We supply low-voltage distribution boards to utilities and factories, whose electricians isolate and re-fuse 630 A feeders by hand.
We need a three-pole fuse switch disconnector for NH size 3 fuse links, to fit as standard in these boards.

1. Volume is 20,000 a year. Works cost is to be at most 80 euros without fuse links.
2. It carries 630 A continuously at 690 V AC, 50 Hz, and makes and breaks load current (IEC 60947-3). Insulation is for 1,000 V: at least 8 mm clearance and 14 mm creepage.
3. It takes links to IEC 60269-2: 150 mm over all, blades 6 x 32 mm, standard grip lugs, body up to 75 long, 75 wide and 76 mm high. A link weighs 0.95 kg and gives off up to 48 W. Links are changed without tools, away from live parts.
4. Our cables and bars are up to 40 mm wide, on M12 bolts 210 mm apart between top and bottom, tightened to 28 Nm.
5. It is screwed upright to a flat plate with four M10 screws, drilled to suit. Space with the switch on is 280 mm wide, 320 mm high and 170 mm deep.
6. One person works it from the front with at most 400 N. It must also survive 400 N when pulled on at the end of its travel.
7. When off, every pole shows an isolating gap of at least 20 mm.
8. When on, a 12 mm finger reaches nothing live from the front, and voltage can be tested without switching off.
9. Mass is at most 5 kg without links, so that one fitter can hold it in place.
10. It works indoors in air from -25 to 55 °C.
11. The maker is a switchgear firm with machining, presswork, welding, assembly and a test bay. Its regular suppliers cover thermoplastic and thermoset moulding, die casting, extrusion, plating, springs, rubber parts and standard fasteners.

---

**What the numbers ask for**

Three things load this switch: current, the hand and the spanner. I allow 3.5 A/mm² in the copper, so 630 A needs 180 mm². The hand may give 400 N, which has to free six gripped blades and may also hit the open stop. The spanner puts 28 Nm into each terminal. Three links add 144 W inside a closed box.

**The fuses do the switching**

A separate switch in series with fixed fuses is the obvious layout. Between bolts 210 mm apart, a 150 mm link and 20 mm of lug at each end leave 20 mm. That is the isolating gap alone, with no room for contacts. So the links are the moving contacts, carried in a cover.

The cover could pull straight out. With 240 N on each side of a blade and friction of 0.2, one jaw holds 96 N, so six hold 576 N, above the limit. A hinge at the lower end solves this. The handle is 253.5 mm from the pivot and the jaws are 180 and 60 mm from it: 3 x 96 x (180 + 60) / 253.5 = 273 N.

The smallest open gap is between the lower blade's corner and its jaw. At 60 degrees it would be under 18 mm. At 73 degrees it is about 28 mm, so the stop is there.

A stored-energy mechanism would make speed independent of the user, but the cost aim rules out its extra parts. Speed comes from the hand.

**Copper for current, steel for grip**

A jaw of beryllium copper would conduct and spring in one piece, but it has about a quarter of copper's conductivity and costs several times as much. I split the jobs. The jaw is 3 mm copper, 30 mm wide; its two legs give 180 mm², or 3.5 A/mm². A U of hardened C45 steel, 24 x 2.5 mm, presses the legs together with about 240 N each. About 350 N would use up the whole hand force on opening alone. The U stays open at the top, so no steel ring closes round a phase.

The terminal bar is 40 x 5 mm copper, 200 mm². Its fixing screws pass through ears, which leave 41 mm of width beside the holes. At the M12 hole 135 mm² remain, and there the cable lug shares the current. Copper parts are silver-plated and the jaws greased. One contact set serves all six places.

**The arc has only one place to go**

The upper blades move three times as fast as the lower ones, because their jaws are three times as far from the pivot. They leave first and draw the arc. So only the three upper contacts get arc chambers, each with four notched steel plates 1.5 mm thick at 6 mm pitch. Horns on the jaws rise under the chambers and keep the arc's root off the working faces. The chambers are closed toward the hand.

**Seven millimetres between fuses**

Two barriers, 2.8 mm thick at the root, stand between neighbouring fuse bodies, one on the cover and one on the shroud, and overlap when shut. With gaps this makes 7 mm, so the pitch is 75 + 7 = 82 mm and the switch is 258 mm wide.

Black shrouds cover both rows of contacts. Their blade slots are 9 mm wide, which keeps a 12 mm finger out even with the cover off. Air enters through the terminal mouths, passes ports in the shrouds and leaves through four vents 7 mm wide in each side wall.

**A cover that comes off only when open**

Taking the whole cover away gets the links clear of live parts. Anyone could hook on another while the feeder is being worked on, so the base needs a padlock that keeps any cover from being hooked on. That is missed: a place has to be worked out where the shackle bars an arm's way and can still be threaded by hand. Each hinge arm is 6 mm S355 steel with an open hook on a 15.6 mm journal of the base. The hook's slot lines up for removal near 69 degrees, and the cover must first be lifted 0.7 mm out of its seat. Below that angle a cradle under the arm's arc keeps the hook home.

At the stop, a central pull of 400 N acts 265 mm from the pivot: 53 Nm per arm. The 19 mm wide arc then sees 53,000 / 361 mm³ = 147 MPa. The flange that bends over to the cover is the weaker place.

The handle bar is 15 x 12 mm, hollow behind and 164 mm long. With fixed ends, 400 N gives 400 x 164 / 8 = 8.2 Nm, about 35 MPa in glass-filled polyamide.

**Holding a link that must be pulled free**

Each link hangs by its two grip lugs in forks of 1.5 mm S355 strip. Upper and lower holders have one shape, so one die makes six per switch. A link slides 10 mm toward the hinge into the forks, and a sprung rocker drops behind the upper lug. Pressing a pad beside the blade frees it.

A polycarbonate window lets the user see the links. It has twelve 2.5 mm probe holes with 3.5 mm collars behind. The air path is 5.5 mm through pane and collar plus 2.7 mm to the live holder, 8.2 mm in all.

**Torque in a moulded base**

Two screws 38 mm apart hold each bar. If they took all 28 Nm, each would carry 737 N sideways. Ribs 5 mm thick tie their bosses and the bolt's boss into a box, which is lighter than a solid pedestal. The bosses are blind, so the back stays closed under live metal.

**Making 20,000 a year**

- The base is compression-moulded BMC, which does not soften beside hot copper. Side slides form the vents.
- Cover, shrouds, chambers and latches are injection-moulded PA6-GF30 V0. Openings over ledges and barbs let the mould form them without lifters.
- Bars, jaws, springs, arms, holders and plates are pressed from strip, with bend radii to suit.
- Screws, bolts, nuts, washers, rivets and pins are standard.

**Order of assembly**

Terminal bolts drop into the base. Bar, jaw, spring and nut plate are screwed together as a set, and each set is screwed down from the front. Terminal washers and nuts follow, then the shrouds, then the chambers with their plates. The cover takes holders, latches, window, arms, tag and label. With its links in, it is hooked on at 69 degrees and swung shut.

**Check against the brief**

1. Cost: not costed. Separate copper and steel, one contact set, one holder shape and hand-driven switching serve it.
2. Rating: temperature rise and load switching are to be tested. Clearance is 8.2 mm at the probe holes, only 0.2 mm over the limit. The holder's play, 0.1 mm upward and 0.2 mm toward the handle, uses that up and leaves nothing for moulding tolerances, so the holes over the lugs have to move toward the handle, away from the holders' roofs. The other clearances, creepage and impulse voltage are to be tested.
3. Links: length, blades, grip lugs and a 75 x 75 mm body fit. The forks leave 58 mm above the blade's lower edge, so a 76 mm high body fits only if at least 18 mm of it lies below that edge, which has to be checked on your links' drawings. Changing links by hand, with the cover taken away, is met.
4. Terminals: M12 at 210 mm and 40 mm bars, met. The 28 Nm is to be tested.
5. Space: 258 x 283 x 151 mm with the cover shut, met. The open cover needs free room in front. Four 11 mm holes take the panel screws, which are reached with the shrouds unclipped.
6. Hand force: 273 N to open by calculation; closing is estimated at 340 N with greased jaws. Both are to be tested. At the open stop, the flanges of arms 4 mm thick are estimated to begin yielding at about 400 N. A central pull would have no margin, and a pull at one end of the handle loads one arm more and would make its flange yield. So the arms are 6 mm thick, in base channels 11 mm wide at the mouth. Their screws sit 16 mm from the arm's middle, against 15 mm with the thinner arm: (6 / 4)² x 15 / 16 = 2.1 times the strength, where the whole pull on one arm needs twice. That margin is too thin to show that it holds, so the flange has to be worked out. As the yield load is an estimate and the stop has no buffer, the arms, their screws and the base's bridges that stop them are to be tested with 400 N at one end of the handle.
7. Gap: about 28 mm at the closest pole contact, met.
8. Touch: the rim gap is 3 mm, apart from the notches round the hinge arms, and the probe holes are 2.5 mm; to be tested with the finger. Voltage testing through the window is shown only at the upper lug, 10 mm deep under its hole. The lower lug lies 1.3 mm beside its hole, which has to be moved over it.
9. Mass: missed, at an estimated 5.9 kg with terminal hardware, before the holders grow. May the 5 kg apply to what the fitter holds, the base without cover and shrouds, once that is weighed?
10. Air temperature: to be tested with the temperature rise.

Two more trade-offs remain. Switching speed depends on the user, and a link welded to its jaws would bend its holders before it came free. A slow hand could leave an arc burning near the user: load switching must pass at that speed too, or a costlier spring drive is needed. A welded link would stay live under an open cover: holders and ledges must stand the full 400 N at the handle, even with only one blade welded, and will weigh more. That is missed, and their sections have to be worked out. A lower blade welded alone then takes 400 x 253.5 / 60 = 1,690 N and its grip lug more, so the links' own lugs are to be tested for it too.

The padlock's place, the stronger holders and ledges and the moved probe holes are not in the model that follows yet. I hold its release for the padlock, the holders, the probe holes, the arms' flanges, the costing, the check of your links' drawings, the answer on mass and the tests above.

design.py (build123d, millimetres) builds the pieces and their assembly, and ends with product, the parts list, where each made piece names the folder of its shop programs. Its other words: bodies: what moves as one, the first standing still; joins: how the copies of a body hold; joints: a tree, each at 0 in the pose drawn; holds_by: the pair that keeps a setting, or hand, or load; flexible: thin and springy; stops: copies that meet at the end of a range; followers: pushed along until they touch; springs: their two ends; order: each copy with the way it comes from, and how far; show: about six seconds of the product at work; stands: false if it is held, hung or bolted down; mounted: what a wall, door or bench holds; limbs: a latch, tab or flap that bends as part of its piece; yearly: how many are made in a year; spec: the ratings, loads, sizes and flows of such a product; turn: leaves its place by turning; tools: tool points with their payload. Part 1 of 2:

FILE: design.py
"""Three-pole NH3 fuse switch disconnector, 630 A, lying on its back with the handle toward +y."""
from math import atan2, cos, degrees, radians, sqrt, tan

from build123d import *


DRAFT = 0.5
PITCH = 82
POLES = (-PITCH, 0, PITCH)
SIDES = (-1, 1)

# Base
HALF_W, HALF_L, DECK = 129, 135, 95
BASE_WALL, FLOOR = 4, 4
VENT_W, VENT_Z, VENT_PITCH, VENTS = 7, (9, 70), 16.5, 4
GROOVE_Y = 106
CHANNEL_X, CHANNEL_END, CHANNEL_SILL = (115, 125), -45, 52
BRIDGE_Y, BRIDGE_PAD = (-108, -90), 8  # the pad under the bridge is the open stop
CORNER = [(-HALF_L - 2, 0), (-HALF_L + 12, 0), (-HALF_L - 1, 13)]
RIB_TOP = 24
BARRIER_X, BARRIER_Y = (36, 40.5), (45, 120)
CATCH_X, CATCH_Y, CATCH_Z = 38, 86, (66, 74)  # grooves for the shrouds' hooks
REST_Y, REST_Z = (54, 64), DECK - 2  # the shut cover stands on two posts here
FIX_D, FIX_PITCH, FIX_PAD_D, FIX_PAD_Z = 11, (2 * PITCH, 50), 40, 6  # for M10
MARK_X, MARK_Y, MARK_D = 15, 123, 9

# Hinge: a slotted hook on a round journal. A cradle under the arm's arc keeps it home until near LIFT_OFF, and the open stop presses it into its seat
PIVOT_Y, PIVOT_Z, OPEN, LIFT_OFF, HOOK_SEAT = -120, 72, 73, 69, 0.9
JOURNAL_D, HINGE_PLAY, EYE_R = 16, 0.4, 15
SIDE_PLAY = {1: 0.5, -1: 1.3}  # the right journal locates the cover, the left one lets its arm float
BRIDGE_Z = PIVOT_Z + EYE_R
ARM_R, ARM_STEP = (39, 58), 4
ARM_X, ARM_T, ARM_TOP = 120, 6, 117  # thick enough for one arm to take the whole pull at the open stop
ARM_FLANGE_X, ARM_FLANGE_Y = 97, (-94.5, -54.5)  # lies open between stops rather than in a shut pocket of the cover
ARM_LINE = [(ARM_X, ARM_TOP - 2.5 * ARM_T), (ARM_X, ARM_TOP - ARM_T / 2), (ARM_FLANGE_X, ARM_TOP - ARM_T / 2)]
ARM_SCREW_X, ARM_SCREW_Y, ARM_HOLE, PILOT_D = 104, (-75, -62), 5.5, 4.2
ARM_FLANGE_R = ARM_SCREW_X - ARM_FLANGE_X  # keeps the unearthed arm 14 from the live lug holder
MOUTH_W, MOUTH_FLARE = 11, 1
MOUTH_BACK = [(BRIDGE_Y[1] - 0.4, DECK), (BRIDGE_Y[1] + 3.7, 20.5)]
CHANNEL_MOUTHS = ([(-HALF_L - 9, DECK), (-HALF_L - 9, PIVOT_Z), (BRIDGE_Y[0] - 1.5, PIVOT_Z), (BRIDGE_Y[0], DECK)],
                  [*MOUTH_BACK, (-72, 35.5), (-61, CHANNEL_SILL), (CHANNEL_END + 1, CHANNEL_SILL), (CHANNEL_END + 1, DECK)])
CRADLE_R = ARM_R[1] + 0.3
CRADLE = [*MOUTH_BACK, (-84, 20.5), (-70, 34), (-61, CHANNEL_SILL - BASE_WALL), (CHANNEL_END - 2, CHANNEL_SILL - BASE_WALL), (CHANNEL_END - 2, CHANNEL_SILL), (-70, CHANNEL_SILL)]
ARM_RIB_X, ARM_RIB_Y, ARM_RIB_T = (110.5, 113), (ARM_FLANGE_Y[0] + 0.5, -86, *ARM_SCREW_Y), 2.5
ARM_SCREWS = [(side * ARM_SCREW_X, y) for side in SIDES for y in ARM_SCREW_Y]

# Fuse link, size 3 of IEC 60269-2; the bays take bodies up to 75 long, 75 wide and 58 above the blade's lower edge
BLADE_Z, BLADE_H, BLADE_T, BLADE_END = 57, 32, 6, 75
LUG_Y, LUG_T, LUG_Z, LUG_H, LUG_W, LUG_NECK, LUG_NOTCH = 31, 3, BLADE_Z + 60, 10, 20, 6, 2.5
FUSE_W, FUSE_Z, FUSE_SLIDE = 73, (BLADE_Z - 15, LUG_Z - LUG_NOTCH), 10

# Contacts, size 3 of IEC 60269-2: jaws 90 apart inside, behind the shrouds (an open base has 80); M12 studs 210 apart for lugs or bars up to 14 thick in all, 28 Nm
BAR_W, BAR_T, BAR_Z, BAR_END = 40, 5, 25, 130
BAR_TOP = BAR_Z + BAR_T
TERMINAL_Y, TERMINAL_HOLE, NOTCH_X, NOTCH_Y, NOTCH_W = 105, 13, 14.5, 119, 9
BAR_SCREW_X, BAR_SCREW_Y, BAR_SCREW_HOLE, BAR_EAR = 19, 80, 5.5, 14  # ears keep the full section beside the fixing holes
TIE_T, TIE_LINE = 5, [(-BAR_SCREW_X, BAR_SCREW_Y), (BAR_SCREW_X, BAR_SCREW_Y), (0, TERMINAL_Y)]  # the base's ribs under each bar
JAW_Y, JAW_W, JAW_T, JAW_R, JAW_SCREW_PITCH, JAW_HOLE = 60, 30, 3, 3, 12, 5.3
JAW_X, JAW_TOP, HORN_W = (BLADE_T + JAW_T) / 2, 77, 9  # only the arcing horns, under the chamber, rise above JAW_TOP
NUT_PLATE = (15, 24, 5)
SPRING_W, SPRING_T, SPRING_R, SPRING_X, SPRING_Z, SPRING_LEAN = 24, 2.5, 4, 25.5, 70, radians(30)  # presses with 240 N at SPRING_Z
KNEE_X = JAW_X + (JAW_T + SPRING_T) / 2 - (SPRING_R + SPRING_T / 2) * (1 / cos(SPRING_LEAN) - 1)
# Middle lines (x, z) of one side of the bent strips
JAW_LINE = [(13.5, BAR_TOP + JAW_T / 2), (13.5, 43), (JAW_X, 61), (JAW_X, JAW_TOP + 5), (JAW_X + 1.3, BLADE_Z + BLADE_H - 0.3)]
SPRING_LINE = [(SPRING_X, BAR_Z - SPRING_T / 2), (SPRING_X, SPRING_Z - (SPRING_X - KNEE_X) / tan(SPRING_LEAN)), (KNEE_X, SPRING_Z),
               (KNEE_X + (JAW_TOP - SPRING_Z) * tan(SPRING_LEAN), JAW_TOP)]

# Shrouds: 1 is the upper one, at the handle; -1 the lower one, at the hinge
SKIN = 2
SHROUD_W, SHOULDER = {1: 116, -1: 110.5}, 8
SHROUD_FRONT, SKIRT_Z, APRON_W, APRON_GAP = 42, 57, 122, 0.3
SHROUD_END = {1: 148, -1: 133.5}
SHROUD_HOLE_X, SHROUD_HOLE_Y = 50, {1: 133, -1: 121}
BLADE_SLOT_W, BLADE_SLOT_END, BLADE_SLOT_Z = 9, {1: 80, -1: 88}, BLADE_Z - 4
FIN_WAY_W, FIN_WAY_END, FIN_WAY_Z = 6, REST_Y[1], 43
HOOK_Y, HOOK_W, HOOK_X = {1: 102, -1: 93}, 10, (34.2, 36.2)  # snap hooks under the windows
TAB_Y, TAB_W, TAB_END = {1: (50, 86), -1: (125,)}, 4, {1: 128, -1: 114}
WING_END = 92
PARTITION_X, PARTITION_TOP, PARTITION_END = (38.2, 41), 105, {1: 60, -1: 86}
LAP_X, LAP_END = (33.6, 36.2), BARRIER_Y[0] + 12  # ribs that lap the base's phase barriers
PORT_X, PORT_Z = (19.5, 24.5), (60, 80)
BARB_Z = CATCH_Z[1] - 0.4
FIELD_Y, PROBE_HOLES = 121, [(-101, 100), (-10, 100), (101, 100)]
PANEL_Y, LEAD_X, LEAD_Z = 117, (32, 37), DECK - 14
STUD_PROBE_Y, SLIT_X, SLIT_Y = 101, (100, 103), (84, 94)

# Arc chambers
CHAMBER_W, CHAMBER_H, CHAMBER_Y = 45, 28, (60, 92)
CHAMBER_LEDGE_X, CHAMBER_LEDGE_T = CHAMBER_W / 2 + 1.5, 2.5
CLIP_Y, CLIP_W, CLIP_H = 72, 8, 16
CLIP_X, CLIP_Z = CHAMBER_LEDGE_X + 0.3, DECK + CLIP_H + 0.1
PLATE_W, PLATE_L, PLATE_T = 40, 29.5, 1.5
PLATE_FIRST, PLATE_PITCH, PLATES = 3, 6, 4
PLATE_LEVELS = [PLATE_FIRST + k * PLATE_PITCH for k in range(PLATES)]

# Cover
WALL, COVER_DRAFT = 3, 2
RIM, FACE = DECK + 3, 137  # the gap under the shut rim keeps a fingertip out
CREASE_Y, HEEL = 77, (-98, 120)
CREST_Y, HANDLE_Y, HANDLE_Z, HANDLE_H = 129.5, 141, 151, 12
CHIN_Y, CHIN_Z = 121, 119
GRIP_X, GRIP_Y, GRIP_FOOT = 82, (102.5, 126), 113
SLOPE = degrees(atan2(HANDLE_Z - FACE, CREST_Y - CREASE_Y))
RAMP = Plane((0, CREASE_Y, FACE)).rotated((SLOPE, 0, 0))
DIMPLE_X, HANDLE_RIB_X, SPOT = (-41, 29, 74), (-51, 3, 41), (-120, 18.5)
FIN_X = (41.2, 44)
FIN = [(-72, FACE - WALL), (-53, 66), (42, FIN_WAY_Z + 3), (49, FIN_WAY_Z + 3), (REST_Y[0] - 1, REST_Z), (REST_Y[1] - 2, REST_Z),
       (REST_Y[1] - 1, RIM + 2), (GRIP_FOOT - 2, RIM + 2), (GRIP_Y[0] - 1, FACE + 4.5), (CREASE_Y, FACE - 2)]
ARM_NOTCH = [(-92, RIM - 1), (-88, 112), (-56, 112), (-48, RIM - 1)]
GUSSET_X, GUSSET = (9.5, 11.5), [(HEEL[0] + 2, RIM + 8), (HEEL[0] + 2, HEEL[1] - 1), (-CREASE_Y, FACE - 2)]
DETENT_Y, DETENT_W, DETENT_Z = CHAMBER_Y[0] + 4, 7, DECK + CLIP_H - CHAMBER_LEDGE_T - 1.5  # two tongues hold the empty cover shut
DETENT_X = (CHAMBER_W / 2 + 0.2, CHAMBER_LEDGE_X + 0.5, CHAMBER_LEDGE_X + 2.8)  # nose, and both faces at the root
TAG_AT, TAG_SIZE, TAG_T, TAG_SEAT, LIP_L = (-86.5, 13), (33, 11), 0.5, 1.5, 20
LABEL_AT, LABEL_SIZE, LABEL_T = (87.5, 13), (29, 11), 0.3

# Window
PANE_W, PANE_L, PANE_T, PANE_Y = 210, 144, 2, 1
SEAT = FACE - PANE_T
CEILING = SEAT - WALL
STRIP_W, SILL_Z, BAND_W, BAND_Z = 20, 127, 21, SEAT - 0.4
PROBE_Y, LUG_PROBE_Y, RING_R = (-50.5, 53), (-36.5, 31), (6, 8)
COLLAR_D, COLLAR_H = 5, 3.5  # behind the probe holes, for 8 of air and 14 of creepage from the live holders to the front
DOT_X, DOT_Y = 63, -12.5
PANE_HOOK_W, PANE_BARB_Z = 8, SILL_Z - 0.1
PEG_X, PEG_Y = 102, 8.5

# Lug holders, for the size 3 grip lugs of IEC 60269-2: necks 6, heads 18 to 25 wide and up to 4 thick, 59.5 to 64.5 apart
HOLDER_Y = {1: 25, -1: -42.5}  # their backs; the upper holder alone locates a link
HOLDERS = [(x, y) for x in POLES for y in HOLDER_Y.values()]
HOLDER_W, HOLDER_T, HOLDER_R, FORK_L, SLOT_W, SLOT_END = 26, 1.5, 1.5, 15.5, LUG_NECK + 0.5, 5.2  # wide enough for any standard lug
ROOF_W, ROOF_Y, ROOF_GAP, ROOF_Z = 32, (4.5, 22), 8, LUG_Z + LUG_H + 0.8  # a lug that lands on the roof is level with the fork
ROOF_GAP_END = HOLDER_R + HOLDER_T + 0.2  # keeps the roof back from the probe hole over it
HOLDER_LINE = [(FORK_L, LUG_Z - HOLDER_T / 2), (HOLDER_T / 2, LUG_Z - HOLDER_T / 2), (HOLDER_T / 2, ROOF_Z + HOLDER_T / 2), (ROOF_Y[1], ROOF_Z + HOLDER_T / 2)]
LEDGE_X, LEDGE_Y, LEDGE_Z, LEDGE_T = (HOLDER_W / 2 + 0.2, ROOF_W / 2 + 0.2), (6, 13), ROOF_Z - 0.1, 2.3
CROSS_BAR_Y, CROSS_BAR_Z, KEY_L = (-3.5, -0.1), 125.5, 4

# Fuse latches and their leaf springs
LATCH_Y, LATCH_Z, LATCH_X, LATCH_T, LATCH_LIFT = -6.5, 119.5, (13.5, 17.5), 4, 5
LATCH_TAIL, LATCH_SEAT, LATCH_PAD, PIN_Z, PIN_D = -19.5, (-14.5, -4), (46, 57), 126, 3
HANGER_X = (STRIP_W / 2 + 0.2, LATCH_X[0] - 0.3)
LATCH_PLAY = 0.5  # between ears and cover, over the pins
NOSE_Y, NOSE_Z = LUG_Y + 3.8, LUG_Z + LUG_H - 2.3
LEAF_T, LEAF_R, LEAF_W, LEAF_RIVET_Y, LEAF_HOLE = 0.5, 2, 16, -9.5, 3.1
LEAF_Z, LEAF_WINDOW = LATCH_Z + LATCH_T / 2 - LEAF_T, ((-3, 3), (3, 15))
LEAF_LINE = [(LATCH_SEAT[0], LEAF_Z + LEAF_T / 2), (LATCH_SEAT[1] + 1.5, LEAF_Z + LEAF_T / 2), (18, CROSS_BAR_Z - LEAF_T / 2), (HOLDER_Y[1] - 1.2, CROSS_BAR_Z - LEAF_T / 2)]

# Heights of the standard heads, nuts and washers
M5_WASHER_T, M12_HEAD_H, M12_NUT_H, M12_WASHER_T = 1.2, 7.5, 10.8, 3


def span(xs, ys, mode=Mode.ADD):
    """Sketches a rectangle between two x and two y."""
    with Locations((sum(xs) / 2, sum(ys) / 2)):
        Rectangle(abs(xs[1] - xs[0]), abs(ys[1] - ys[0]), mode=mode)


def pair(xs, ys, mode=Mode.ADD):
    """Sketches a rectangle and its twin across x = 0."""
    for side in SIDES:
        span([side * x for x in xs], ys, mode)


def outline(points, mode=Mode.ADD):
    """Sketches a polygon through points, which may run either way round."""
    area = sum(a[0] * b[1] - b[0] * a[1] for a, b in zip(points, points[1:] + points[:1]))
    Polygon(*(points if area > 0 else points[::-1]), align=None, mode=mode)


def both(half):
    """The points of one side, led by their twins across x = 0."""
    return [(-x, y) for x, y in half[::-1]] + half


def drafted(start, end, mode=Mode.ADD, angle=DRAFT, plane=Plane.XY):
    """Extrudes the last sketch from one height over a plane to another, narrowing by the draft."""
    body = extrude(amount=abs(end - start), taper=angle, mode=Mode.PRIVATE)
    add(plane.offset(start) * (body if end > start else body.mirror(Plane.XY)), mode=mode)


def web(points, xs, z, angle=DRAFT):
    """A (y, z) outline that fills xs at height z; it narrows upward by the draft, or downward if that is negative."""
    low, high = (tan(radians(angle)) * (level - z) for level in (min(p[1] for p in points) - 1, max(p[1] for p in points) + 1))
    with BuildPart() as body:
        with BuildSketch(Plane.YZ):
            outline(points)
        box = extrude(amount=2 * HALF_W, both=True).bounding_box()
        with BuildSketch(Plane.XZ):
            outline([(xs[0] + low, box.min.Z - 1), (xs[1] - low, box.min.Z - 1), (xs[1] - high, box.max.Z + 1), (xs[0] + high, box.max.Z + 1)])
        extrude(amount=2 * HALF_L, both=True, mode=Mode.INTERSECT)
    return body.part


def strip(line, thickness, radius):
    """The section of a strip bent along a middle line, with this inside radius."""
    with BuildSketch() as section:
        with BuildLine():
            FilletPolyline(*line, radius=radius + thickness / 2)
        trace(line_width=thickness)
    return section.sketch


def make_base():
    with BuildPart() as base:
        with BuildSketch():
            Rectangle(2 * HALF_W - BASE_WALL, 2 * HALF_L)
        drafted(0, FLOOR)
        with BuildSketch():  # side walls, doubled at the hinge
            pair((HALF_W - BASE_WALL - 0.8, HALF_W), (-HALF_L, HALF_L))
            pair((CHANNEL_X[0] - BASE_WALL, HALF_W), (-HALF_L, CHANNEL_END))
            pair((HALF_W - 7, HALF_W), (HALF_L - 12, HALF_L))
        drafted(0, DECK)
        with BuildSketch():  # channels for the hinge arms
            pair(CHANNEL_X, (-HALF_L - 5, CHANNEL_END - BASE_WALL))
        drafted(0, DECK, Mode.SUBTRACT)
        for side in SIDES:
            x = side * ARM_X
            with BuildSketch(Plane.YZ.offset(x)):  # the open cover's arm stops under the front of this bridge
                outline([(BRIDGE_Y[0] - 1, BRIDGE_Z + 1), (BRIDGE_Y[1] - BRIDGE_PAD, BRIDGE_Z), (BRIDGE_Y[1] + 1, BRIDGE_Z), (BRIDGE_Y[1] + 1, DECK), (BRIDGE_Y[0] - 1, DECK)])
            extrude(amount=6, both=True)
            add([web(mouth, (x - MOUTH_W / 2, x + MOUTH_W / 2), DECK, -DRAFT) for mouth in CHANNEL_MOUTHS], mode=Mode.SUBTRACT)
            with BuildSketch():  # lead-in for the arm
                span((x - MOUTH_W / 2 - MOUTH_FLARE, x + MOUTH_W / 2 + MOUTH_FLARE), (BRIDGE_Y[1], CHANNEL_END + 2))
            drafted(DECK, DECK - 6, Mode.SUBTRACT, 12)
            with BuildSketch(Plane.YZ.offset(x)):
                outline(CRADLE)
                with Locations((PIVOT_Y, PIVOT_Z)):
                    Circle(CRADLE_R, mode=Mode.SUBTRACT)
            extrude(amount=6, both=True)
            add([vents(side), web(CORNER, (side * HALF_W - 6, side * HALF_W + 6), 0)], mode=Mode.SUBTRACT)
            add(Pos(x, PIVOT_Y, PIVOT_Z) * journal(side))
        with BuildSketch():  # phase barriers
            pair((PITCH / 2 - 2, PITCH / 2 + 2), (-HALF_L, HALF_L))
        drafted(0, RIB_TOP - 0.5)
        with BuildSketch():
            for end in SIDES:
                pair(BARRIER_X, [end * y for y in BARRIER_Y])
        drafted(FLOOR, DECK - SKIN)
        with BuildSketch():
            pair((BARRIER_X[1] - 2, FIN_X[1] + 1), REST_Y)
        drafted(FLOOR, REST_Z)
        add([catch_grooves(end) for end in SIDES], mode=Mode.SUBTRACT)
        with BuildSketch():  # a screwdriver gets behind the hooks here
            for end in SIDES:
                pair((CATCH_X - 4, CATCH_X), (end * HOOK_Y[end] - 2, end * HOOK_Y[end] + 2))
        drafted(DECK, CATCH_Z[1] - 1, Mode.SUBTRACT)
        terminals = [(x, end * TERMINAL_Y) for x in POLES for end in SIDES]
        screws = [(x + side * BAR_SCREW_X, end * BAR_SCREW_Y) for x in POLES for side in SIDES for end in SIDES]
        for grow, levels, mode in ((TIE_T / 2, (FLOOR, BAR_Z), Mode.ADD), (-TIE_T / 2, (BAR_Z, FLOOR), Mode.SUBTRACT)):
            with BuildSketch():  # ribs close each bar's three bosses to a box that takes the terminal's torque
                with Locations(CONTACTS):
                    outline(TIE_LINE)
                offset(amount=grow, kind=Kind.INTERSECTION)
            drafted(*levels, mode)
        with BuildSketch():  # each bar lies on a boss round its bolt head, two screw bosses and a rib under the jaw
            with Locations(terminals):
                Circle(16)
            with Locations(screws):
                Circle(BAR_EAR / 2)
            with GridLocations(PITCH, 2 * JAW_Y - JAW_W + 2, 3, 2):
                Rectangle(BAR_W - 4, 3.2)
            with GridLocations(PITCH, 2 * NOTCH_Y, 3, 2), GridLocations(2 * NOTCH_X, 0, 2, 1):  # room for a cable clamp's screw heads
                Circle(7, mode=Mode.SUBTRACT)
        drafted(FLOOR, BAR_Z)
        with BuildSketch(), Locations(terminals):
            RegularPolygon(9.25, 6, major_radius=False)
        drafted(BAR_Z, BAR_Z - M12_HEAD_H - 0.4, Mode.SUBTRACT)
        with BuildSketch(), Locations(terminals):
            Circle(8)
        drafted(BAR_Z, FLOOR, Mode.SUBTRACT)
        with BuildSketch(), Locations(screws):
            Circle(PILOT_D / 2)
        drafted(BAR_Z, BAR_Z - 16, Mode.SUBTRACT)
        with BuildSketch(), GridLocations(PITCH, 2 * MARK_Y, 3, 2), GridLocations(2 * MARK_X, 0, 2, 1):
            Circle(MARK_D / 2)
        drafted(FLOOR, FLOOR + 0.4, angle=30)
        with BuildSketch(), GridLocations(*FIX_PITCH, 2, 2):
            Circle(FIX_PAD_D / 2)
        drafted(FLOOR, FIX_PAD_Z)
        with BuildSketch(), GridLocations(*FIX_PITCH, 2, 2):
            Circle(FIX_D / 2)
        drafted(FIX_PAD_Z, 0, Mode.SUBTRACT)
        with BuildSketch():  # notches for the shrouds' tabs
            for end in SIDES:
                for y in TAB_Y[end]:
                    pair((TAB_END[end] - 5, TAB_END[end] + 3), (end * y - TAB_W / 2 - 0.2, end * y + TAB_W / 2 + 0.2))
        drafted(DECK, DECK - SKIN - 0.5, Mode.SUBTRACT)
        with BuildSketch(), GridLocations(2 * HALF_W, 2 * GROOVE_Y, 2, 2):
            Rectangle(4, 5)
        drafted(DECK, DECK - 36, Mode.SUBTRACT)
    return base.part


def vents(side):
    with BuildPart() as slots:
        with BuildSketch(), Locations((0, sum(VENT_Z) / 2)), GridLocations(VENT_PITCH, 0, VENTS, 1):
            SlotOverall(VENT_Z[1] - VENT_Z[0], VENT_W, rotation=90)
        drafted(side * HALF_W, side * (HALF_W - 6), angle=2, plane=Plane.YZ)
    return slots.part


def catch_grooves(end):
    with BuildPart() as grooves:
        with BuildSketch():
            pair((CATCH_X - 8, CATCH_X), CATCH_Z)
        drafted(-end * BARRIER_Y[1], -end * CATCH_Y, plane=Plane.XZ)
    return grooves.part


def journal(side):
    """Lies along x; the bevelled cheeks lead the arm in."""
    cheek, rim = ARM_T / 2 + SIDE_PLAY[side], JOURNAL_D / 2 + 1.5
    with BuildPart() as pin:
        Cylinder((JOURNAL_D - HINGE_PLAY) / 2, MOUTH_W, rotation=(0, 90, 0))
        with BuildSketch():
            for end in SIDES:
                outline([(end * x, r) for x, r in ((cheek - 0.3, 0), (MOUTH_W / 2, 0), (MOUTH_W / 2, rim + 2), (cheek, rim))])
        revolve(axis=Axis.X)
    return pin.part


def make_terminal_bar():
    with BuildPart() as bar:
        with BuildSketch(Plane.XY.offset(BAR_Z)) as blank:
            span((-BAR_W / 2, BAR_W / 2), (JAW_Y - JAW_W / 2, BAR_END))
            with Locations((0, BAR_SCREW_Y)):
                Rectangle(2 * BAR_SCREW_X + BAR_EAR, BAR_EAR)
            fillet(blank.vertices(), BAR_T / 2)
            with Locations((0, NOTCH_Y)), GridLocations(BAR_W, 0, 2, 1):  # for a cable clamp's screws
                SlotCenterToCenter(BAR_W - 2 * NOTCH_X, NOTCH_W, mode=Mode.SUBTRACT)
            with Locations((0, TERMINAL_Y)):
                Circle(TERMINAL_HOLE / 2, mode=Mode.SUBTRACT)
            with Locations((0, BAR_SCREW_Y)), GridLocations(2 * BAR_SCREW_X, 0, 2, 1):
                Circle(BAR_SCREW_HOLE / 2, mode=Mode.SUBTRACT)
            with Locations((0, JAW_Y)), GridLocations(0, JAW_SCREW_PITCH, 1, 2):
                Circle(JAW_HOLE / 2, mode=Mode.SUBTRACT)
        extrude(amount=BAR_T)
    return bar.part


def lyre(line, width, thickness, radius):
    with BuildPart() as clip:
        with BuildSketch(Plane.XZ):
            add(strip(both(line), thickness, radius))
        extrude(amount=width / 2, both=True)
        with Locations((0, 0, line[0][1])), GridLocations(0, JAW_SCREW_PITCH, 1, 2):
            Cylinder(JAW_HOLE / 2, thickness, mode=Mode.SUBTRACT)
    return clip.part


def make_contact_jaw():
    """Its horns touch the blade first and leave it last. The faces get contact grease."""
    with BuildPart() as jaw:
        add(lyre(JAW_LINE, JAW_W, JAW_T, JAW_R))
        with BuildSketch(Plane.YZ) as step:
            span((-JAW_W, JAW_W / 2 - HORN_W), (JAW_TOP, DECK))
            fillet(step.vertices(), 2)
        extrude(amount=BAR_W / 2, both=True, mode=Mode.SUBTRACT)
    return jaw.part


def make_contact_spring():
    return lyre(SPRING_LINE, SPRING_W, SPRING_T, SPRING_R)


def make_nut_plate():
    """Lies in the jaw; two M5 screws from below clamp jaw, bar and spring to it."""
    with BuildPart() as plate:
        with BuildSketch():
            RectangleRounded(*NUT_PLATE[:2], 2.5)
            with GridLocations(0, JAW_SCREW_PITCH, 1, 2):
                Circle(2.5, mode=Mode.SUBTRACT)
        extrude(amount=NUT_PLATE[2])
    return plate.part


def hood_plan(end, inset, front):
    """Sketches a hood at the level of its apron, so far inside its skin."""
    span((inset - SHROUD_W[end], SHROUD_W[end] - inset), (front, SHROUD_END[end] - inset))
    if end > 0:
        span((inset - APRON_W, APRON_W - inset), (front, WING_END - inset))


def shoulders(inset):
    """The bevels along both sides of the upper terminal cover, so far inside its skin."""
    x, drop = SHROUD_W[1] - SHOULDER, inset * sqrt(2)
    bevel = [(x, DECK - drop), (x + 2 * SHOULDER, DECK - 2 * SHOULDER - drop), (x + 2 * SHOULDER + 1, DECK + 4 - drop), (x - 4, DECK + 4 - drop)]
    return [Rot(Z=90 * side) * web(bevel, sorted((side * (WING_END - 0.8 - inset), side * 2 * WING_END)), DECK, -DRAFT) for side in SIDES]


def ports():
    """Cooling air passes from the terminals to the fuses through these."""
    with BuildPart() as holes:
        with BuildSketch(), GridLocations(PITCH, 0, 3, 1):
            pair(PORT_X, PORT_Z)
        drafted(-SHROUD_FRONT, -SHROUD_FRONT - 2 * SKIN, angle=2, plane=Plane.XZ)
    return holes.part


def shroud(end):
    """Hood over one row of contacts, with its cable mouths toward +y."""
    tip, under, inner = SHROUD_END[end], DECK - SKIN, SHROUD_FRONT + SKIN
    lean = (under - RIB_TOP) * tan(radians(DRAFT))
    with BuildPart() as hood:
        with BuildSketch():
            hood_plan(end, 0, SHROUD_FRONT)
        drafted(RIB_TOP, DECK)
        fillet(hood.edges().group_by(Axis.Z)[-1], 1)
        with BuildPart(mode=Mode.SUBTRACT) as room:
            with BuildSketch():
                hood_plan(end, SKIN, inner)
            drafted(RIB_TOP, under)
            fillet(room.edges().group_by(Axis.Z)[-1], 0.5)
            if end > 0:
                add(shoulders(SKIN), mode=Mode.SUBTRACT)
        if end > 0:
            add(shoulders(0), mode=Mode.SUBTRACT)
        with BuildSketch():  # only the front wall reaches down to the apron
            span((-HALF_W, HALF_W), (inner, tip + 5))
        drafted(RIB_TOP, SKIRT_Z, Mode.SUBTRACT)
        with BuildSketch():
            span((-APRON_W, APRON_W), (APRON_GAP, inner - 1))
        drafted(RIB_TOP, RIB_TOP + SKIN)
        with BuildSketch(Plane.XZ.offset(-tip)) as mouths:
            with GridLocations(PITCH, 0, 3, 1):
                outline(both([(22, DECK - 7), (25, SKIRT_Z - 1)]))
            fillet(mouths.vertices().group_by(Axis.Y)[-1], 3)
        extrude(amount=SKIN + 1, both=True, mode=Mode.SUBTRACT)
        with BuildSketch():  # ways for the blades
            with GridLocations(PITCH, 0, 3, 1):
                span((-BLADE_SLOT_W / 2, BLADE_SLOT_W / 2), (SHROUD_FRONT - 3, BLADE_SLOT_END[end]))
        drafted(DECK, BLADE_SLOT_Z, Mode.SUBTRACT)
        with BuildSketch(), GridLocations(sum(FIN_X), 0, 2, 1):  # ways for the cover's phase barriers
            span((-FIN_WAY_W / 2, FIN_WAY_W / 2), (SHROUD_FRONT - 3, FIN_WAY_END))
        drafted(DECK, FIN_WAY_Z, Mode.SUBTRACT)
        with BuildSketch(Plane.YZ):  # the skirt is slit under each tab
            for y in TAB_Y[end]:
                with Locations((y, 0)):
                    outline(both([(TAB_W / 2, under), (TAB_W / 2 + 2, SKIRT_Z - 1)]))
        extrude(amount=HALF_W, both=True, mode=Mode.SUBTRACT)
        partition = [(APRON_GAP, RIB_TOP), (inner, RIB_TOP), (inner + lean, under), (PARTITION_END[end], under),
                     (PARTITION_END[end] - 1, PARTITION_TOP), (APRON_GAP + 1, PARTITION_TOP)]
        lap = [(inner - 0.5, RIB_TOP), (LAP_END - 1, RIB_TOP), (LAP_END, under), (inner - 0.5, under)]
        for side in SIDES:
            add(web(partition, sorted(side * x for x in PARTITION_X), RIB_TOP))
            add(web(lap, sorted(side * x for x in LAP_X), under, -DRAFT))
        add(ports(), mode=Mode.SUBTRACT)
        hook_y = (HOOK_Y[end] - HOOK_W / 2, HOOK_Y[end] + HOOK_W / 2)
        with BuildSketch():  # a screwdriver frees the hooks through these windows
            pair((HOOK_X[1], HOOK_X[1] + 3), hook_y)
        drafted(DECK, under, Mode.SUBTRACT, 0)
        hook = [(HOOK_X[0], under), (HOOK_X[0] + 0.3, BARB_Z - 5), (HOOK_X[1], BARB_Z - 5), (CATCH_X - 0.5, BARB_Z - 1),
                (CATCH_X - 0.5, BARB_Z), (HOOK_X[1] + 0.2, BARB_Z), (HOOK_X[1], under)]
        for side in SIDES:
            add(Pos(0, HOOK_Y[end]) * Rot(Z=90 * side) * web(hook, (-HOOK_W / 2, HOOK_W / 2), under, -3))
        with BuildSketch():
            for y in TAB_Y[end]:
                pair((TAB_END[end] - 7.5, TAB_END[end]), (y - TAB_W / 2, y + TAB_W / 2))
        drafted(under, DECK)
        with Locations((0, SHROUD_HOLE_Y[end], DECK)), GridLocations(2 * SHROUD_HOLE_X, 0, 2, 1):
            CounterSinkHole(2.5, 4, SKIN, 130)
    return hood.part


def make_upper_shroud():
    with BuildPart() as hood:
        add(shroud(1))
        with BuildSketch(), Locations((0, FIELD_Y)):
            SlotOverall(182, 13)
        drafted(DECK, DECK - 0.4, Mode.SUBTRACT, 55)
        with Locations(Plane.XY.offset(DECK)), Locations(PROBE_HOLES):
            Hole(3, SKIN)
        with BuildSketch(), GridLocations(PITCH, 0, 3, 1):  # these walls shut the arc plates in
            pair((10, CHAMBER_W / 2), (CHAMBER_Y[0] - 2, CHAMBER_Y[0] - 0.1))
        drafted(DECK, DECK + CHAMBER_H - 3)
        with BuildSketch():  # ridge behind the chambers
            span((-PITCH - CHAMBER_W / 2, PITCH + CHAMBER_W / 2), (CHAMBER_Y[1] + 0.1, CHAMBER_Y[1] + 1.6))
        drafted(DECK, DECK + 2)
        x, z = CLIP_X, CLIP_Z
        with BuildSketch(), GridLocations(PITCH, 0, 3, 1):
            pair((x - 3.5, x), (CLIP_Y - CLIP_W / 2, CLIP_Y + CLIP_W / 2))
        drafted(DECK, DECK - SKIN, Mode.SUBTRACT, 0)
        clip = [(x, DECK), (x - 0.2, z), (x - 1.2, z), (x - 1.2, z + 1), (x, z + 4), (x + 1.1, z + 4), (x + 1.5, DECK)]
        for pole in POLES:
            for side in SIDES:
                add(Pos(pole, CLIP_Y) * Rot(Z=90 * side) * web(clip, (-CLIP_W / 2, CLIP_W / 2), DECK, 3))
    return hood.part


def make_lower_shroud():
    with BuildPart() as hood:
        add(shroud(-1))
        with BuildSketch():  # the middle field and its panel
            span((-PITCH / 2, PITCH / 2), (HOOK_Y[-1] + 6, HALF_L))
        drafted(DECK, DECK - 0.2, Mode.SUBTRACT, 60)
        with BuildSketch(), Locations((0, PANEL_Y)):
            RectangleRounded(42, 28, 2.5)
        drafted(DECK, DECK - 0.6, Mode.SUBTRACT, 55)
        with BuildSketch():  # notch for a signal lead
            span(LEAD_X, (SHROUD_END[-1] - 4, HALF_L))
        drafted(DECK, LEAD_Z, Mode.SUBTRACT, 3)
        with Locations([(x, STUD_PROBE_Y, DECK) for x in POLES]):
            CounterSinkHole(1.5, 4, SKIN, 140)
        with BuildSketch():
            pair(SLIT_X, SLIT_Y)
        drafted(DECK, DECK - SKIN, Mode.SUBTRACT)
    return hood.part


def make_arc_chamber():
    """Lies on its back wall, which is shut toward the hand; y is its height."""
    depth, inside = CHAMBER_Y[1] - CHAMBER_Y[0], CHAMBER_W / 2 - SKIN
    with BuildPart() as chamber:
        with BuildSketch():
            span((-CHAMBER_W / 2, CHAMBER_W / 2), (0, CHAMBER_H))
        drafted(depth, 0)
        fillet(chamber.edges().group_by(Axis.Z)[0].sort_by(SortBy.LENGTH)[:2], 2)
        with BuildSketch():
            span((-inside, inside), (-1, CHAMBER_H - SKIN))
        drafted(depth, SKIN, Mode.SUBTRACT)
        with BuildSketch():  # ribs between the plates
            for level in PLATE_LEVELS:
                pair((inside - 2, inside + 1), (level - 1.2, level))
                pair((inside - 2, inside + 1), (level + PLATE_T + 0.1, level + PLATE_T + 1.3))
        drafted(SKIN, depth - 6)
        with BuildSketch():  # ledges for the shroud's clips and the cover's detents
            pair((inside + 1, CHAMBER_LEDGE_X), (CLIP_H - CHAMBER_LEDGE_T, CLIP_H))
        drafted(depth, depth / 2)
        with BuildSketch():
            span((-4, 4), (-1, CHAMBER_H + 1))
        drafted(0, 0.8, Mode.SUBTRACT)
        with BuildSketch(Plane.XZ.offset(-CHAMBER_H)):
            outline(both([(4, depth - 15), (9, depth + 1)]))
        extrude(amount=SKIN + 1, both=True, mode=Mode.SUBTRACT)
    return chamber.part


def make_arc_plate():
    with BuildPart() as plate:
        with BuildSketch() as blank:
            span((-PLATE_W / 2, PLATE_W / 2), (0, PLATE_L))
            outline(both([(1.8, 23), (1.8, 19), (6, 16.5), (10, 0)]), Mode.SUBTRACT)
            pair((8, 16), (PLATE_L - 2.5, PLATE_L), Mode.SUBTRACT)  # gas rises here, and leaves over the top plate toward the fuse
            fillet(blank.vertices(), 1)
        extrude(amount=PLATE_T)
    return plate.part


def cover_side(inset, floor):
    """The cover's outline from the side, so far inside its skin."""
    return [(HEEL[0] - 0.5 + inset, floor), (HEEL[0] + inset, HEEL[1] - 0.5 * inset), (-CREASE_Y + 0.4 * inset, FACE - inset), (CREASE_Y, FACE - inset),
            (CREST_Y, HANDLE_Z - inset), (HANDLE_Y - inset, HANDLE_Z - inset), (HANDLE_Y + 1 - inset, floor)]


def grip_slot():
    """The opening for the fingers, from the front."""
    with BuildPart() as slot:
        add(web([(GRIP_Y[0] - 2.5, HANDLE_Z + 3), (GRIP_FOOT, RIM), (GRIP_Y[1] - 1, RIM), (GRIP_Y[1], HANDLE_Z + 3)], (-GRIP_X, GRIP_X), HANDLE_Z, -DRAFT))
        fillet(slot.edges().filter_by(lambda e: abs(e.tangent_at(0.5).Z) > 0.9), 2.5)
    return slot.part


def grip_room():
    """The room for the fingers behind the handle bar."""
    top = HANDLE_Z - HANDLE_H
    return web([(GRIP_FOOT + 3, RIM - 1), (HANDLE_Y + 9, RIM - 1), (HANDLE_Y + 6, top), (GRIP_Y[1] - 4, top)], (-GRIP_X, GRIP_X), top)


def make_cover():
    well, room = GRIP_X + WALL, HALF_W - WALL
    with BuildPart() as cover:
        add(web(cover_side(0, RIM), (-HALF_W, HALF_W), RIM, COVER_DRAFT))
        fillet(cover.edges().filter_by(lambda e: e.center().Z > RIM + 1 and (abs(e.center().X) > 1 or e.center().Y > CREST_Y + 1)), 1.5)
        add(web(cover_side(WALL, RIM), (-room, room), RIM, COVER_DRAFT), mode=Mode.SUBTRACT)
        fillet(cover.edges(Select.LAST).filter_by(lambda e: e.center().Z > RIM + 1 and abs(e.center().X) > 1), 0.8)
        # handle
        add(web([(GRIP_FOOT - WALL, RIM), (GRIP_Y[0] - WALL, FACE + 5), (CREST_Y, HANDLE_Z - 1), (HANDLE_Y - 1, HANDLE_Z - 1), (HANDLE_Y - 1, RIM)], (-well, well), RIM, -DRAFT))
        add(web([(CHIN_Y - WALL, HANDLE_Z - 4), (CHIN_Y, HANDLE_Z - 4), (CHIN_Y - 0.4, RIM), (CHIN_Y - WALL + 0.4, RIM)], (-room - 1, room + 1), RIM, COVER_DRAFT))
        add([grip_slot(), grip_room()], mode=Mode.SUBTRACT)
        with BuildSketch(Plane.YZ):
            outline([(CHIN_Y, RIM), (HANDLE_Y + 2, RIM), (HANDLE_Y + 2, CHIN_Z)])
        extrude(amount=HALF_W, both=True, mode=Mode.SUBTRACT)
        bar_y = (GRIP_Y[1] + HANDLE_Y) / 2
        with BuildSketch(), Locations((0, bar_y)):  # the bar is hollow behind, with ribs and three rings
            Rectangle(2 * GRIP_X - 2, HANDLE_Y - GRIP_Y[1] - 2 * WALL)
            Rectangle(2 * GRIP_X, 2.4, mode=Mode.SUBTRACT)
            with Locations([(x, 0) for x in HANDLE_RIB_X]):
                Rectangle(2, HANDLE_Y - GRIP_Y[1], mode=Mode.SUBTRACT)
            with Locations([(x, 0) for x in DIMPLE_X]):
                Circle(5, mode=Mode.SUBTRACT)
                Circle(3)
        drafted(HANDLE_Z - HANDLE_H, HANDLE_Z - WALL, Mode.SUBTRACT)
        with BuildSketch(), Locations((0, bar_y + 1)):
            SlotOverall(88, 7)
        drafted(HANDLE_Z, HANDLE_Z - 0.4, Mode.SUBTRACT, 55)
        with Locations([(x, bar_y + 1, HANDLE_Z) for x in DIMPLE_X]):
            CounterSinkHole(0.75, 2.2, 1.4, 110)
        with BuildSketch(Plane.YZ):
            outline(ARM_NOTCH)
        extrude(amount=HALF_W, both=True, mode=Mode.SUBTRACT)
        # window seat, with a sill at each end for the pane's hooks
        with BuildSketch(), Locations((0, PANE_Y)):
            Rectangle(PANE_W + 2 * WALL, PANE_L + 2 * WALL)
        drafted(SEAT, CEILING)
        with BuildSketch(), Locations((0, PANE_Y)), GridLocations(0, PANE_L + 2, 1, 2):
            Rectangle(PANE_W, WALL)
        drafted(CEILING, SILL_Z)
        with BuildSketch(), Locations((0, PANE_Y)), GridLocations(PITCH, 0, 3, 1):
            Rectangle(STRIP_W, PANE_L + 0.5)
        drafted(SILL_Z, SEAT, Mode.SUBTRACT)
        with BuildSketch(), Locations(ARM_SCREWS):
            Circle(5.5)
        drafted(FACE - WALL, ARM_TOP)
        add(arm_ribs())
        add([web(GUSSET, sorted(pole + side * x for x in GUSSET_X), FACE, -DRAFT) for pole in POLES for side in SIDES])
        add(detent_windows(), mode=Mode.SUBTRACT)
        nose, inner, outer = DETENT_X
        detent = [(inner, SEAT), (inner - 0.3, DETENT_Z + 1.5), (nose, DETENT_Z), (nose, DETENT_Z - 0.6), (inner + 0.8, DETENT_Z - 6), (outer - 0.5, DETENT_Z - 6), (outer, SEAT)]
        for side in SIDES:  # phase barriers, and the detents that click under the middle arc chamber's ledges
            add(web(FIN, sorted(side * x for x in FIN_X), CEILING, -DRAFT))
            add(Pos(0, DETENT_Y) * Rot(Z=90 * side) * web(detent, (-DETENT_W / 2, DETENT_W / 2), SEAT, -3))
        with BuildSketch(), Locations((0, PANE_Y)):
            RectangleRounded(PANE_W + 0.8, PANE_L + 0.8, 2.4)
        drafted(FACE, SEAT, Mode.SUBTRACT)
        with BuildSketch(), Locations((0, PEG_Y)), GridLocations(2 * PEG_X, 0, 2, 1):
            Rectangle(3, 7.5)
        drafted(CEILING, SEAT, Mode.SUBTRACT)
        with BuildSketch(), Locations(ARM_SCREWS):
            Circle(PILOT_D / 2)
        drafted(ARM_TOP, CEILING + 0.7, Mode.SUBTRACT)
        # each lug holder slides in between two pads and two ledges, up to a cross bar
        with BuildSketch(), Locations(HOLDERS):
            pair((HANGER_X[0], LEDGE_X[1] + WALL), (LEDGE_Y[0] - 3.3, LEDGE_Y[1] + 3.3))
        drafted(CEILING, ROOF_Z + HOLDER_T + 0.1)
        with BuildSketch(), Locations(HOLDERS):
            pair((LEDGE_X[0], LEDGE_X[1] + WALL), LEDGE_Y)
        drafted(CEILING, LEDGE_Z - LEDGE_T)
        with BuildSketch(), Locations(HOLDERS):
            span((-HOLDER_W / 2, HOLDER_W / 2), CROSS_BAR_Y)
        drafted(SEAT, CROSS_BAR_Z)
        with BuildSketch(), GridLocations(PITCH, 0, 3, 1):  # hangers for the latches' pins
            pair(HANGER_X, (LATCH_Y - 4.5, LATCH_Y + 7))
        drafted(CEILING, PIN_Z - 3.6)
        add(ledge_windows(), mode=Mode.SUBTRACT)
        with BuildSketch(), Locations([(0, y) for y in PROBE_Y]):  # two sunk bands show through the pane
            Rectangle(PANE_W, BAND_W)
        drafted(SEAT, BAND_Z, Mode.SUBTRACT, 30)
        # label recess, and the tag's pocket with its two lips
        with BuildSketch(), Locations(LABEL_AT):
            RectangleRounded(LABEL_SIZE[0] + 1, LABEL_SIZE[1] + 1, 1.2)
        drafted(0, -LABEL_T, Mode.SUBTRACT, 20, RAMP)
        with BuildSketch(), Locations(TAG_AT):
            span((-TAG_SIZE[0] / 2 - 0.7, TAG_SIZE[0] / 2 + 0.7), (-TAG_SIZE[1] / 2 - 0.7, TAG_SIZE[1] / 2 + 0.7))
        drafted(0, -TAG_SEAT, Mode.SUBTRACT, 20, RAMP)
        with BuildSketch(), Locations(TAG_AT):
            span((0, TAG_SIZE[0] / 2 + 6), (-TAG_SIZE[1] / 2 - 0.7, TAG_SIZE[1] / 2 + 0.7))
        drafted(0, -0.7, Mode.SUBTRACT, 20, RAMP)
        with BuildSketch(), Locations(TAG_AT), GridLocations(0, TAG_SIZE[1], 1, 2):
            Rectangle(LIP_L, 2.6)
        drafted(TAG_T + 0.1 - TAG_SEAT, 0, angle=20, plane=RAMP)
        add(lip_slits(), mode=Mode.SUBTRACT)
        with BuildSketch(), Locations(SPOT):
            Circle(3.5)
        drafted(FACE, FACE - 0.3, Mode.SUBTRACT, 60)
    return cover.part


def arm_ribs():
    """They lead the hinge arms' moment from the screw bosses into the side walls, and square each arm between four stops."""
    inboard = STRIP_W / 2 + PITCH + 0.5
    with BuildPart() as ribs:
        with BuildSketch():
            pair(ARM_RIB_X, (HEEL[0], CREASE_Y))
            for y in ARM_RIB_Y:
                pair((inboard, HALF_W), (y - ARM_RIB_T / 2, y + ARM_RIB_T / 2))
            pair((ARM_SCREW_X - ARM_RIB_T / 2, ARM_SCREW_X + ARM_RIB_T / 2), (HEEL[0], ARM_SCREW_Y[1]))
        drafted(FACE, ARM_TOP)
        for xs, ys, z in (((inboard, ARM_FLANGE_X), ARM_RIB_Y[1::2], ARM_TOP - 3),
                          ((ARM_X + ARM_T / 2 - 0.1, HALF_W), (ARM_RIB_Y[0], ARM_FLANGE_Y[1] - 1), ARM_TOP - 2 * ARM_T - 2)):
            with BuildSketch():
                for y in ys:
                    pair(xs, (y - ARM_RIB_T / 2, y + ARM_RIB_T / 2))
            drafted(FACE, z)
        add(web(cover_side(1, RIM), (1 - HALF_W, HALF_W - 1), RIM, COVER_DRAFT), mode=Mode.INTERSECT)
    return ribs.part


def ledge_windows():
    """The openings through which the holders' ledges and the pins' seats are formed."""
    with BuildPart() as windows:
        with BuildSketch(), Locations(HOLDERS):
            span((-LEDGE_X[1] - 0.4, LEDGE_X[1] + 0.4), (LEDGE_Y[0] - 0.4, LEDGE_Y[1] + 0.4))
        drafted(SEAT, LEDGE_Z, angle=3)
        for x in POLES:
            reach = HANGER_X[1] + 0.6
            add(Pos(x, LATCH_Y) * web(both([(PIN_D / 2 + 0.15, PIN_Z - PIN_D / 2 - 0.05), (PIN_D / 2 + 0.7, SEAT)]), (-reach, reach), SEAT, -3))
    return windows.part


def detent_windows():
    """The openings through which the detents' noses are formed."""
    nose, inner, _ = DETENT_X
    way = web([(nose - 1.5, SEAT), (nose, DETENT_Z), (inner + 0.5, DETENT_Z), (inner + 0.8, SEAT)], (-DETENT_W / 2, DETENT_W / 2), SEAT, -3)
    return [Pos(0, DETENT_Y) * Rot(Z=90 * side) * way for side in SIDES]


def lip_slits():
    """The openings through which the tag's lips are formed."""
    with BuildPart() as slits:
        with BuildSketch(RAMP.offset(TAG_T + 0.1 - TAG_SEAT)), Locations(TAG_AT), GridLocations(0, TAG_SIZE[1] - 0.9, 1, 2):
            Rectangle(LIP_L + 0.4, 1.9)
        extrude(amount=WALL, dir=(0, 0, -1))
    return slits.part


def make_window():
    edge, probes = PANE_L / 2, [(x, y) for x in POLES for y in PROBE_Y + LUG_PROBE_Y]
    with BuildPart() as pane:
        with BuildSketch(), Locations((0, PANE_Y)):
            RectangleRounded(PANE_W, PANE_L, 2)
        drafted(SEAT, FACE)
        with BuildSketch(), Locations(probes):
            Circle(COLLAR_D / 2)
        drafted(SEAT, SEAT - COLLAR_H)
        with Locations((0, 0, FACE)), Locations(probes):
            CounterSinkHole(1.25, 2, PANE_T + COLLAR_H, 100)
        with Locations([(x, y, FACE + 0.1) for x in POLES for y in PROBE_Y]):
            for radius in RING_R:
                Torus(radius, 0.5, mode=Mode.SUBTRACT)
        with BuildSketch(), Locations((0, DOT_Y)), GridLocations(2 * DOT_X, 0, 2, 1):
            Circle(2)
        drafted(FACE, FACE - 0.4, Mode.SUBTRACT, 55)
        with BuildSketch(), Locations((0, PEG_Y)), GridLocations(2 * PEG_X - 9, 0, 2, 1):
            Rectangle(4, 14)
        drafted(FACE, SEAT, Mode.SUBTRACT)
        with BuildSketch(), Locations((0, PEG_Y)), GridLocations(2 * PEG_X, 0, 2, 1):
            Rectangle(1.6, 7)
        drafted(SEAT, CEILING)
        with BuildSketch(), Locations(HOLDERS):  # these keys keep the holders on their ledges
            pair((ROOF_GAP / 2 + 0.5, STRIP_W / 2 - 0.4), (ROOF_Y[1] + 0.2, ROOF_Y[1] + 0.2 + KEY_L))
        drafted(SEAT, ROOF_Z + 0.2)
        barb = PANE_BARB_Z
        hook = [(edge - 1.4, SEAT), (edge - 1.1, barb - 2.5), (edge - 0.1, barb - 2.5), (edge + 1, barb - 0.5), (edge + 1, barb), (edge + 0.1, barb), (edge, SEAT)]
        for x in POLES:
            for turn in (0, 180):
                add(Pos(x, PANE_Y) * Rot(Z=turn) * web(hook, (-PANE_HOOK_W / 2, PANE_HOOK_W / 2), SEAT, -3))
    return pane.part

def arm_blank():
    """The hinge arm from the side, about the pivot, up to where its flange bends: a shank from the hook, and an arc round the bridge."""
    back, front = ARM_R
    top, (rear, fore) = ARM_TOP - 2 * ARM_T - PIVOT_Z, (y - PIVOT_Y for y in ARM_FLANGE_Y)
    with BuildSketch() as blank:
        Circle(front)
        Circle(back, mode=Mode.SUBTRACT)
        span((-EYE_R, front), (-front, 0), Mode.INTERSECT)
        with Locations(Rot(Z=-OPEN)):
            span((0, front), (-front, -EYE_R), Mode.SUBTRACT)
            span((0, back + 1), (-EYE_R, EYE_R))
        fillet(blank.vertices().sort_by(Axis.Y)[0], 2)
        fillet(blank.vertices().sort_by_distance(Vector(back, EYE_R).rotate(Axis.Z, -OPEN))[0], 3.5)
        Circle(EYE_R)
        span((-front, 2 - EYE_R), (-front, front), Mode.SUBTRACT)  # parted from the strip here
        outline([(back, 0), (back, top - 14), (rear, top - 6), (rear, top), (fore, top), (fore, top - 6),
                 (front + ARM_STEP, top - 14), (front + ARM_STEP, -4), (front - 1, -4)])
        fillet(blank.vertices().filter_by(lambda v: v.Y < top - 1 and (v.Y > EYE_R + 1 or v.X > front + 1)), 2)
        Circle(JOURNAL_D / 2, mode=Mode.SUBTRACT)
        wall = JOURNAL_D / 2
        with Locations(Rot(Z=90 - LIFT_OFF)):
            outline([(wall - HOOK_SEAT, 0), (wall - HOOK_SEAT, 7), (wall + 4, EYE_R + 1), (-wall - 5.5, EYE_R + 1), (0.5 - wall, -2.5)], Mode.SUBTRACT)
        fillet(blank.vertices().filter_by(lambda v: v.X > 0 and Vector(v).length < EYE_R - 2), 6)
        fillet(blank.vertices().filter_by(lambda v: v.X < wall and v.Y > 0 and Vector(v).length > EYE_R - 2), 1)
    return blank.sketch


def make_right_arm():
    with BuildPart() as arm:
        with BuildSketch(Plane.YZ.offset(ARM_X)), Locations((PIVOT_Y, PIVOT_Z)):
            add(arm_blank())
        extrude(amount=ARM_T / 2, both=True)
        with BuildSketch(Plane.XZ.offset(-sum(ARM_FLANGE_Y) / 2)):
            add(strip(ARM_LINE, ARM_T, ARM_T))
        extrude(amount=(ARM_FLANGE_Y[1] - ARM_FLANGE_Y[0]) / 2, both=True)
        fillet(arm.edges().filter_by(Axis.Z).group_by(Axis.X)[0], ARM_FLANGE_R)
        with Locations([(ARM_SCREW_X, y, ARM_TOP) for y in ARM_SCREW_Y]):
            Hole(ARM_HOLE / 2, ARM_T)
    return arm.part


def make_left_arm():
    return make_right_arm().mirror(Plane.YZ)


def lug_slot():
    """Takes the neck of a size 3 grip lug, through a V mouth."""
    with BuildSketch() as slot:
        outline(both([(SLOT_W / 2, SLOT_END), (SLOT_W / 2, FORK_L - 3), (SLOT_W / 2 + 2.5, FORK_L)]))
        fillet(slot.vertices().group_by(Axis.Y)[0], 0.8)
    return slot.sketch


def holder_cuts():
    """What the holder lacks of its full width: the roof's gap, and both sides behind the roof's ears."""
    with BuildSketch() as cuts:
        span((-ROOF_GAP / 2, ROOF_GAP / 2), (ROOF_GAP_END, 2 * ROOF_Y[1]))
        pair((HOLDER_W / 2, ROOF_W), (-2 * ROOF_Y[1], ROOF_Y[0]))
        fillet(cuts.vertices(), HOLDER_T)
    return cuts.sketch


def make_lug_holder():
    """A C, open at both sides: the fork carries the lug's head, and the roof's ears lie on the cover's ledges."""
    with BuildPart() as holder:
        with BuildSketch(Plane.YZ):
            add(strip(HOLDER_LINE, HOLDER_T, HOLDER_R))
        extrude(amount=ROOF_W / 2, both=True)
        with BuildSketch(Plane.XY.offset(LUG_Z)):
            add(lug_slot())
            pair((HOLDER_W / 2, ROOF_W), (0, FORK_L))
        extrude(amount=-HOLDER_T, mode=Mode.SUBTRACT)
        with BuildSketch(Plane.XY.offset(LUG_Z)):
            add(holder_cuts())
        extrude(amount=CEILING - LUG_Z, mode=Mode.SUBTRACT)
    return holder.part


def make_fuse_latch():
    """A rocker round the upper holder: its nose stands behind the grip lug until a pad beside the blade is pressed."""
    front, across = LATCH_PAD[0], (-LATCH_X[1], LATCH_X[1])
    with BuildPart() as latch:
        with BuildSketch() as frame:
            pair(LATCH_X, (LATCH_TAIL, front))
            span(across, LATCH_SEAT)
            span(across, LATCH_PAD)
            with Locations((0, LATCH_PAD[1])):  # a probe passes here
                Circle(6, mode=Mode.SUBTRACT)
            fillet(frame.vertices().group_by(Axis.Y)[-1], 2)
        drafted(LATCH_Z, LATCH_Z + LATCH_T / 2)
        mirror(about=Plane.XY.offset(LATCH_Z))
        with BuildSketch():
            span((0.5 - ROOF_GAP / 2, ROOF_GAP / 2 - 0.5), (front, front + LATCH_T))
        drafted(LATCH_Z, ROOF_Z)
        with BuildSketch():
            span((-LUG_NECK / 2, LUG_NECK / 2), (NOSE_Y, front + 1))
        drafted(NOSE_Z, ROOF_Z)
        ear = [(LATCH_TAIL + 0.1, LATCH_Z), (LATCH_TAIL + 0.3, CEILING), (LATCH_Y, CEILING - LATCH_PLAY), (LATCH_Y + 4, PIN_Z + 2), (LATCH_Y + 10, LATCH_Z)]
        add([web(ear, sorted(side * x for x in LATCH_X), LATCH_Z) for side in SIDES])  # their tails rest against the cover
        with Locations((0, LATCH_Y, PIN_Z)):
            Cylinder(PIN_D / 2, 2 * LATCH_X[1], rotation=(0, 90, 0), mode=Mode.SUBTRACT)
        with BuildSketch():
            span((-LEAF_W / 2 - 0.1, LEAF_W / 2 + 0.1), (LATCH_TAIL, 0))
        drafted(LEAF_Z + LEAF_T, LEAF_Z, Mode.SUBTRACT)
        with Locations((0, LEAF_RIVET_Y, LEAF_Z)):
            Hole(LEAF_HOLE / 2, LATCH_T)
    return latch.part


def make_latch_spring():
    with BuildPart() as leaf:
        with BuildSketch(Plane.YZ):
            add(strip(LEAF_LINE, LEAF_T, LEAF_R))
        extrude(amount=LEAF_W / 2, both=True)
        with BuildSketch(Plane.XY.offset(LEAF_Z)):
            span(*LEAF_WINDOW)  # the fuse's indicator shows through
            with Locations((0, LEAF_RIVET_Y)):
                Circle(LEAF_HOLE / 2)
        extrude(amount=CROSS_BAR_Z - LEAF_Z, mode=Mode.SUBTRACT)
    return leaf.part


def card(size, thickness):
    with BuildPart() as sheet:
        with BuildSketch():
            RectangleRounded(*size, 0.8)
        extrude(amount=thickness)
    return sheet.part


def make_circuit_tag():
    return card(TAG_SIZE, TAG_T)


def make_label():
    return card(LABEL_SIZE, LABEL_T)
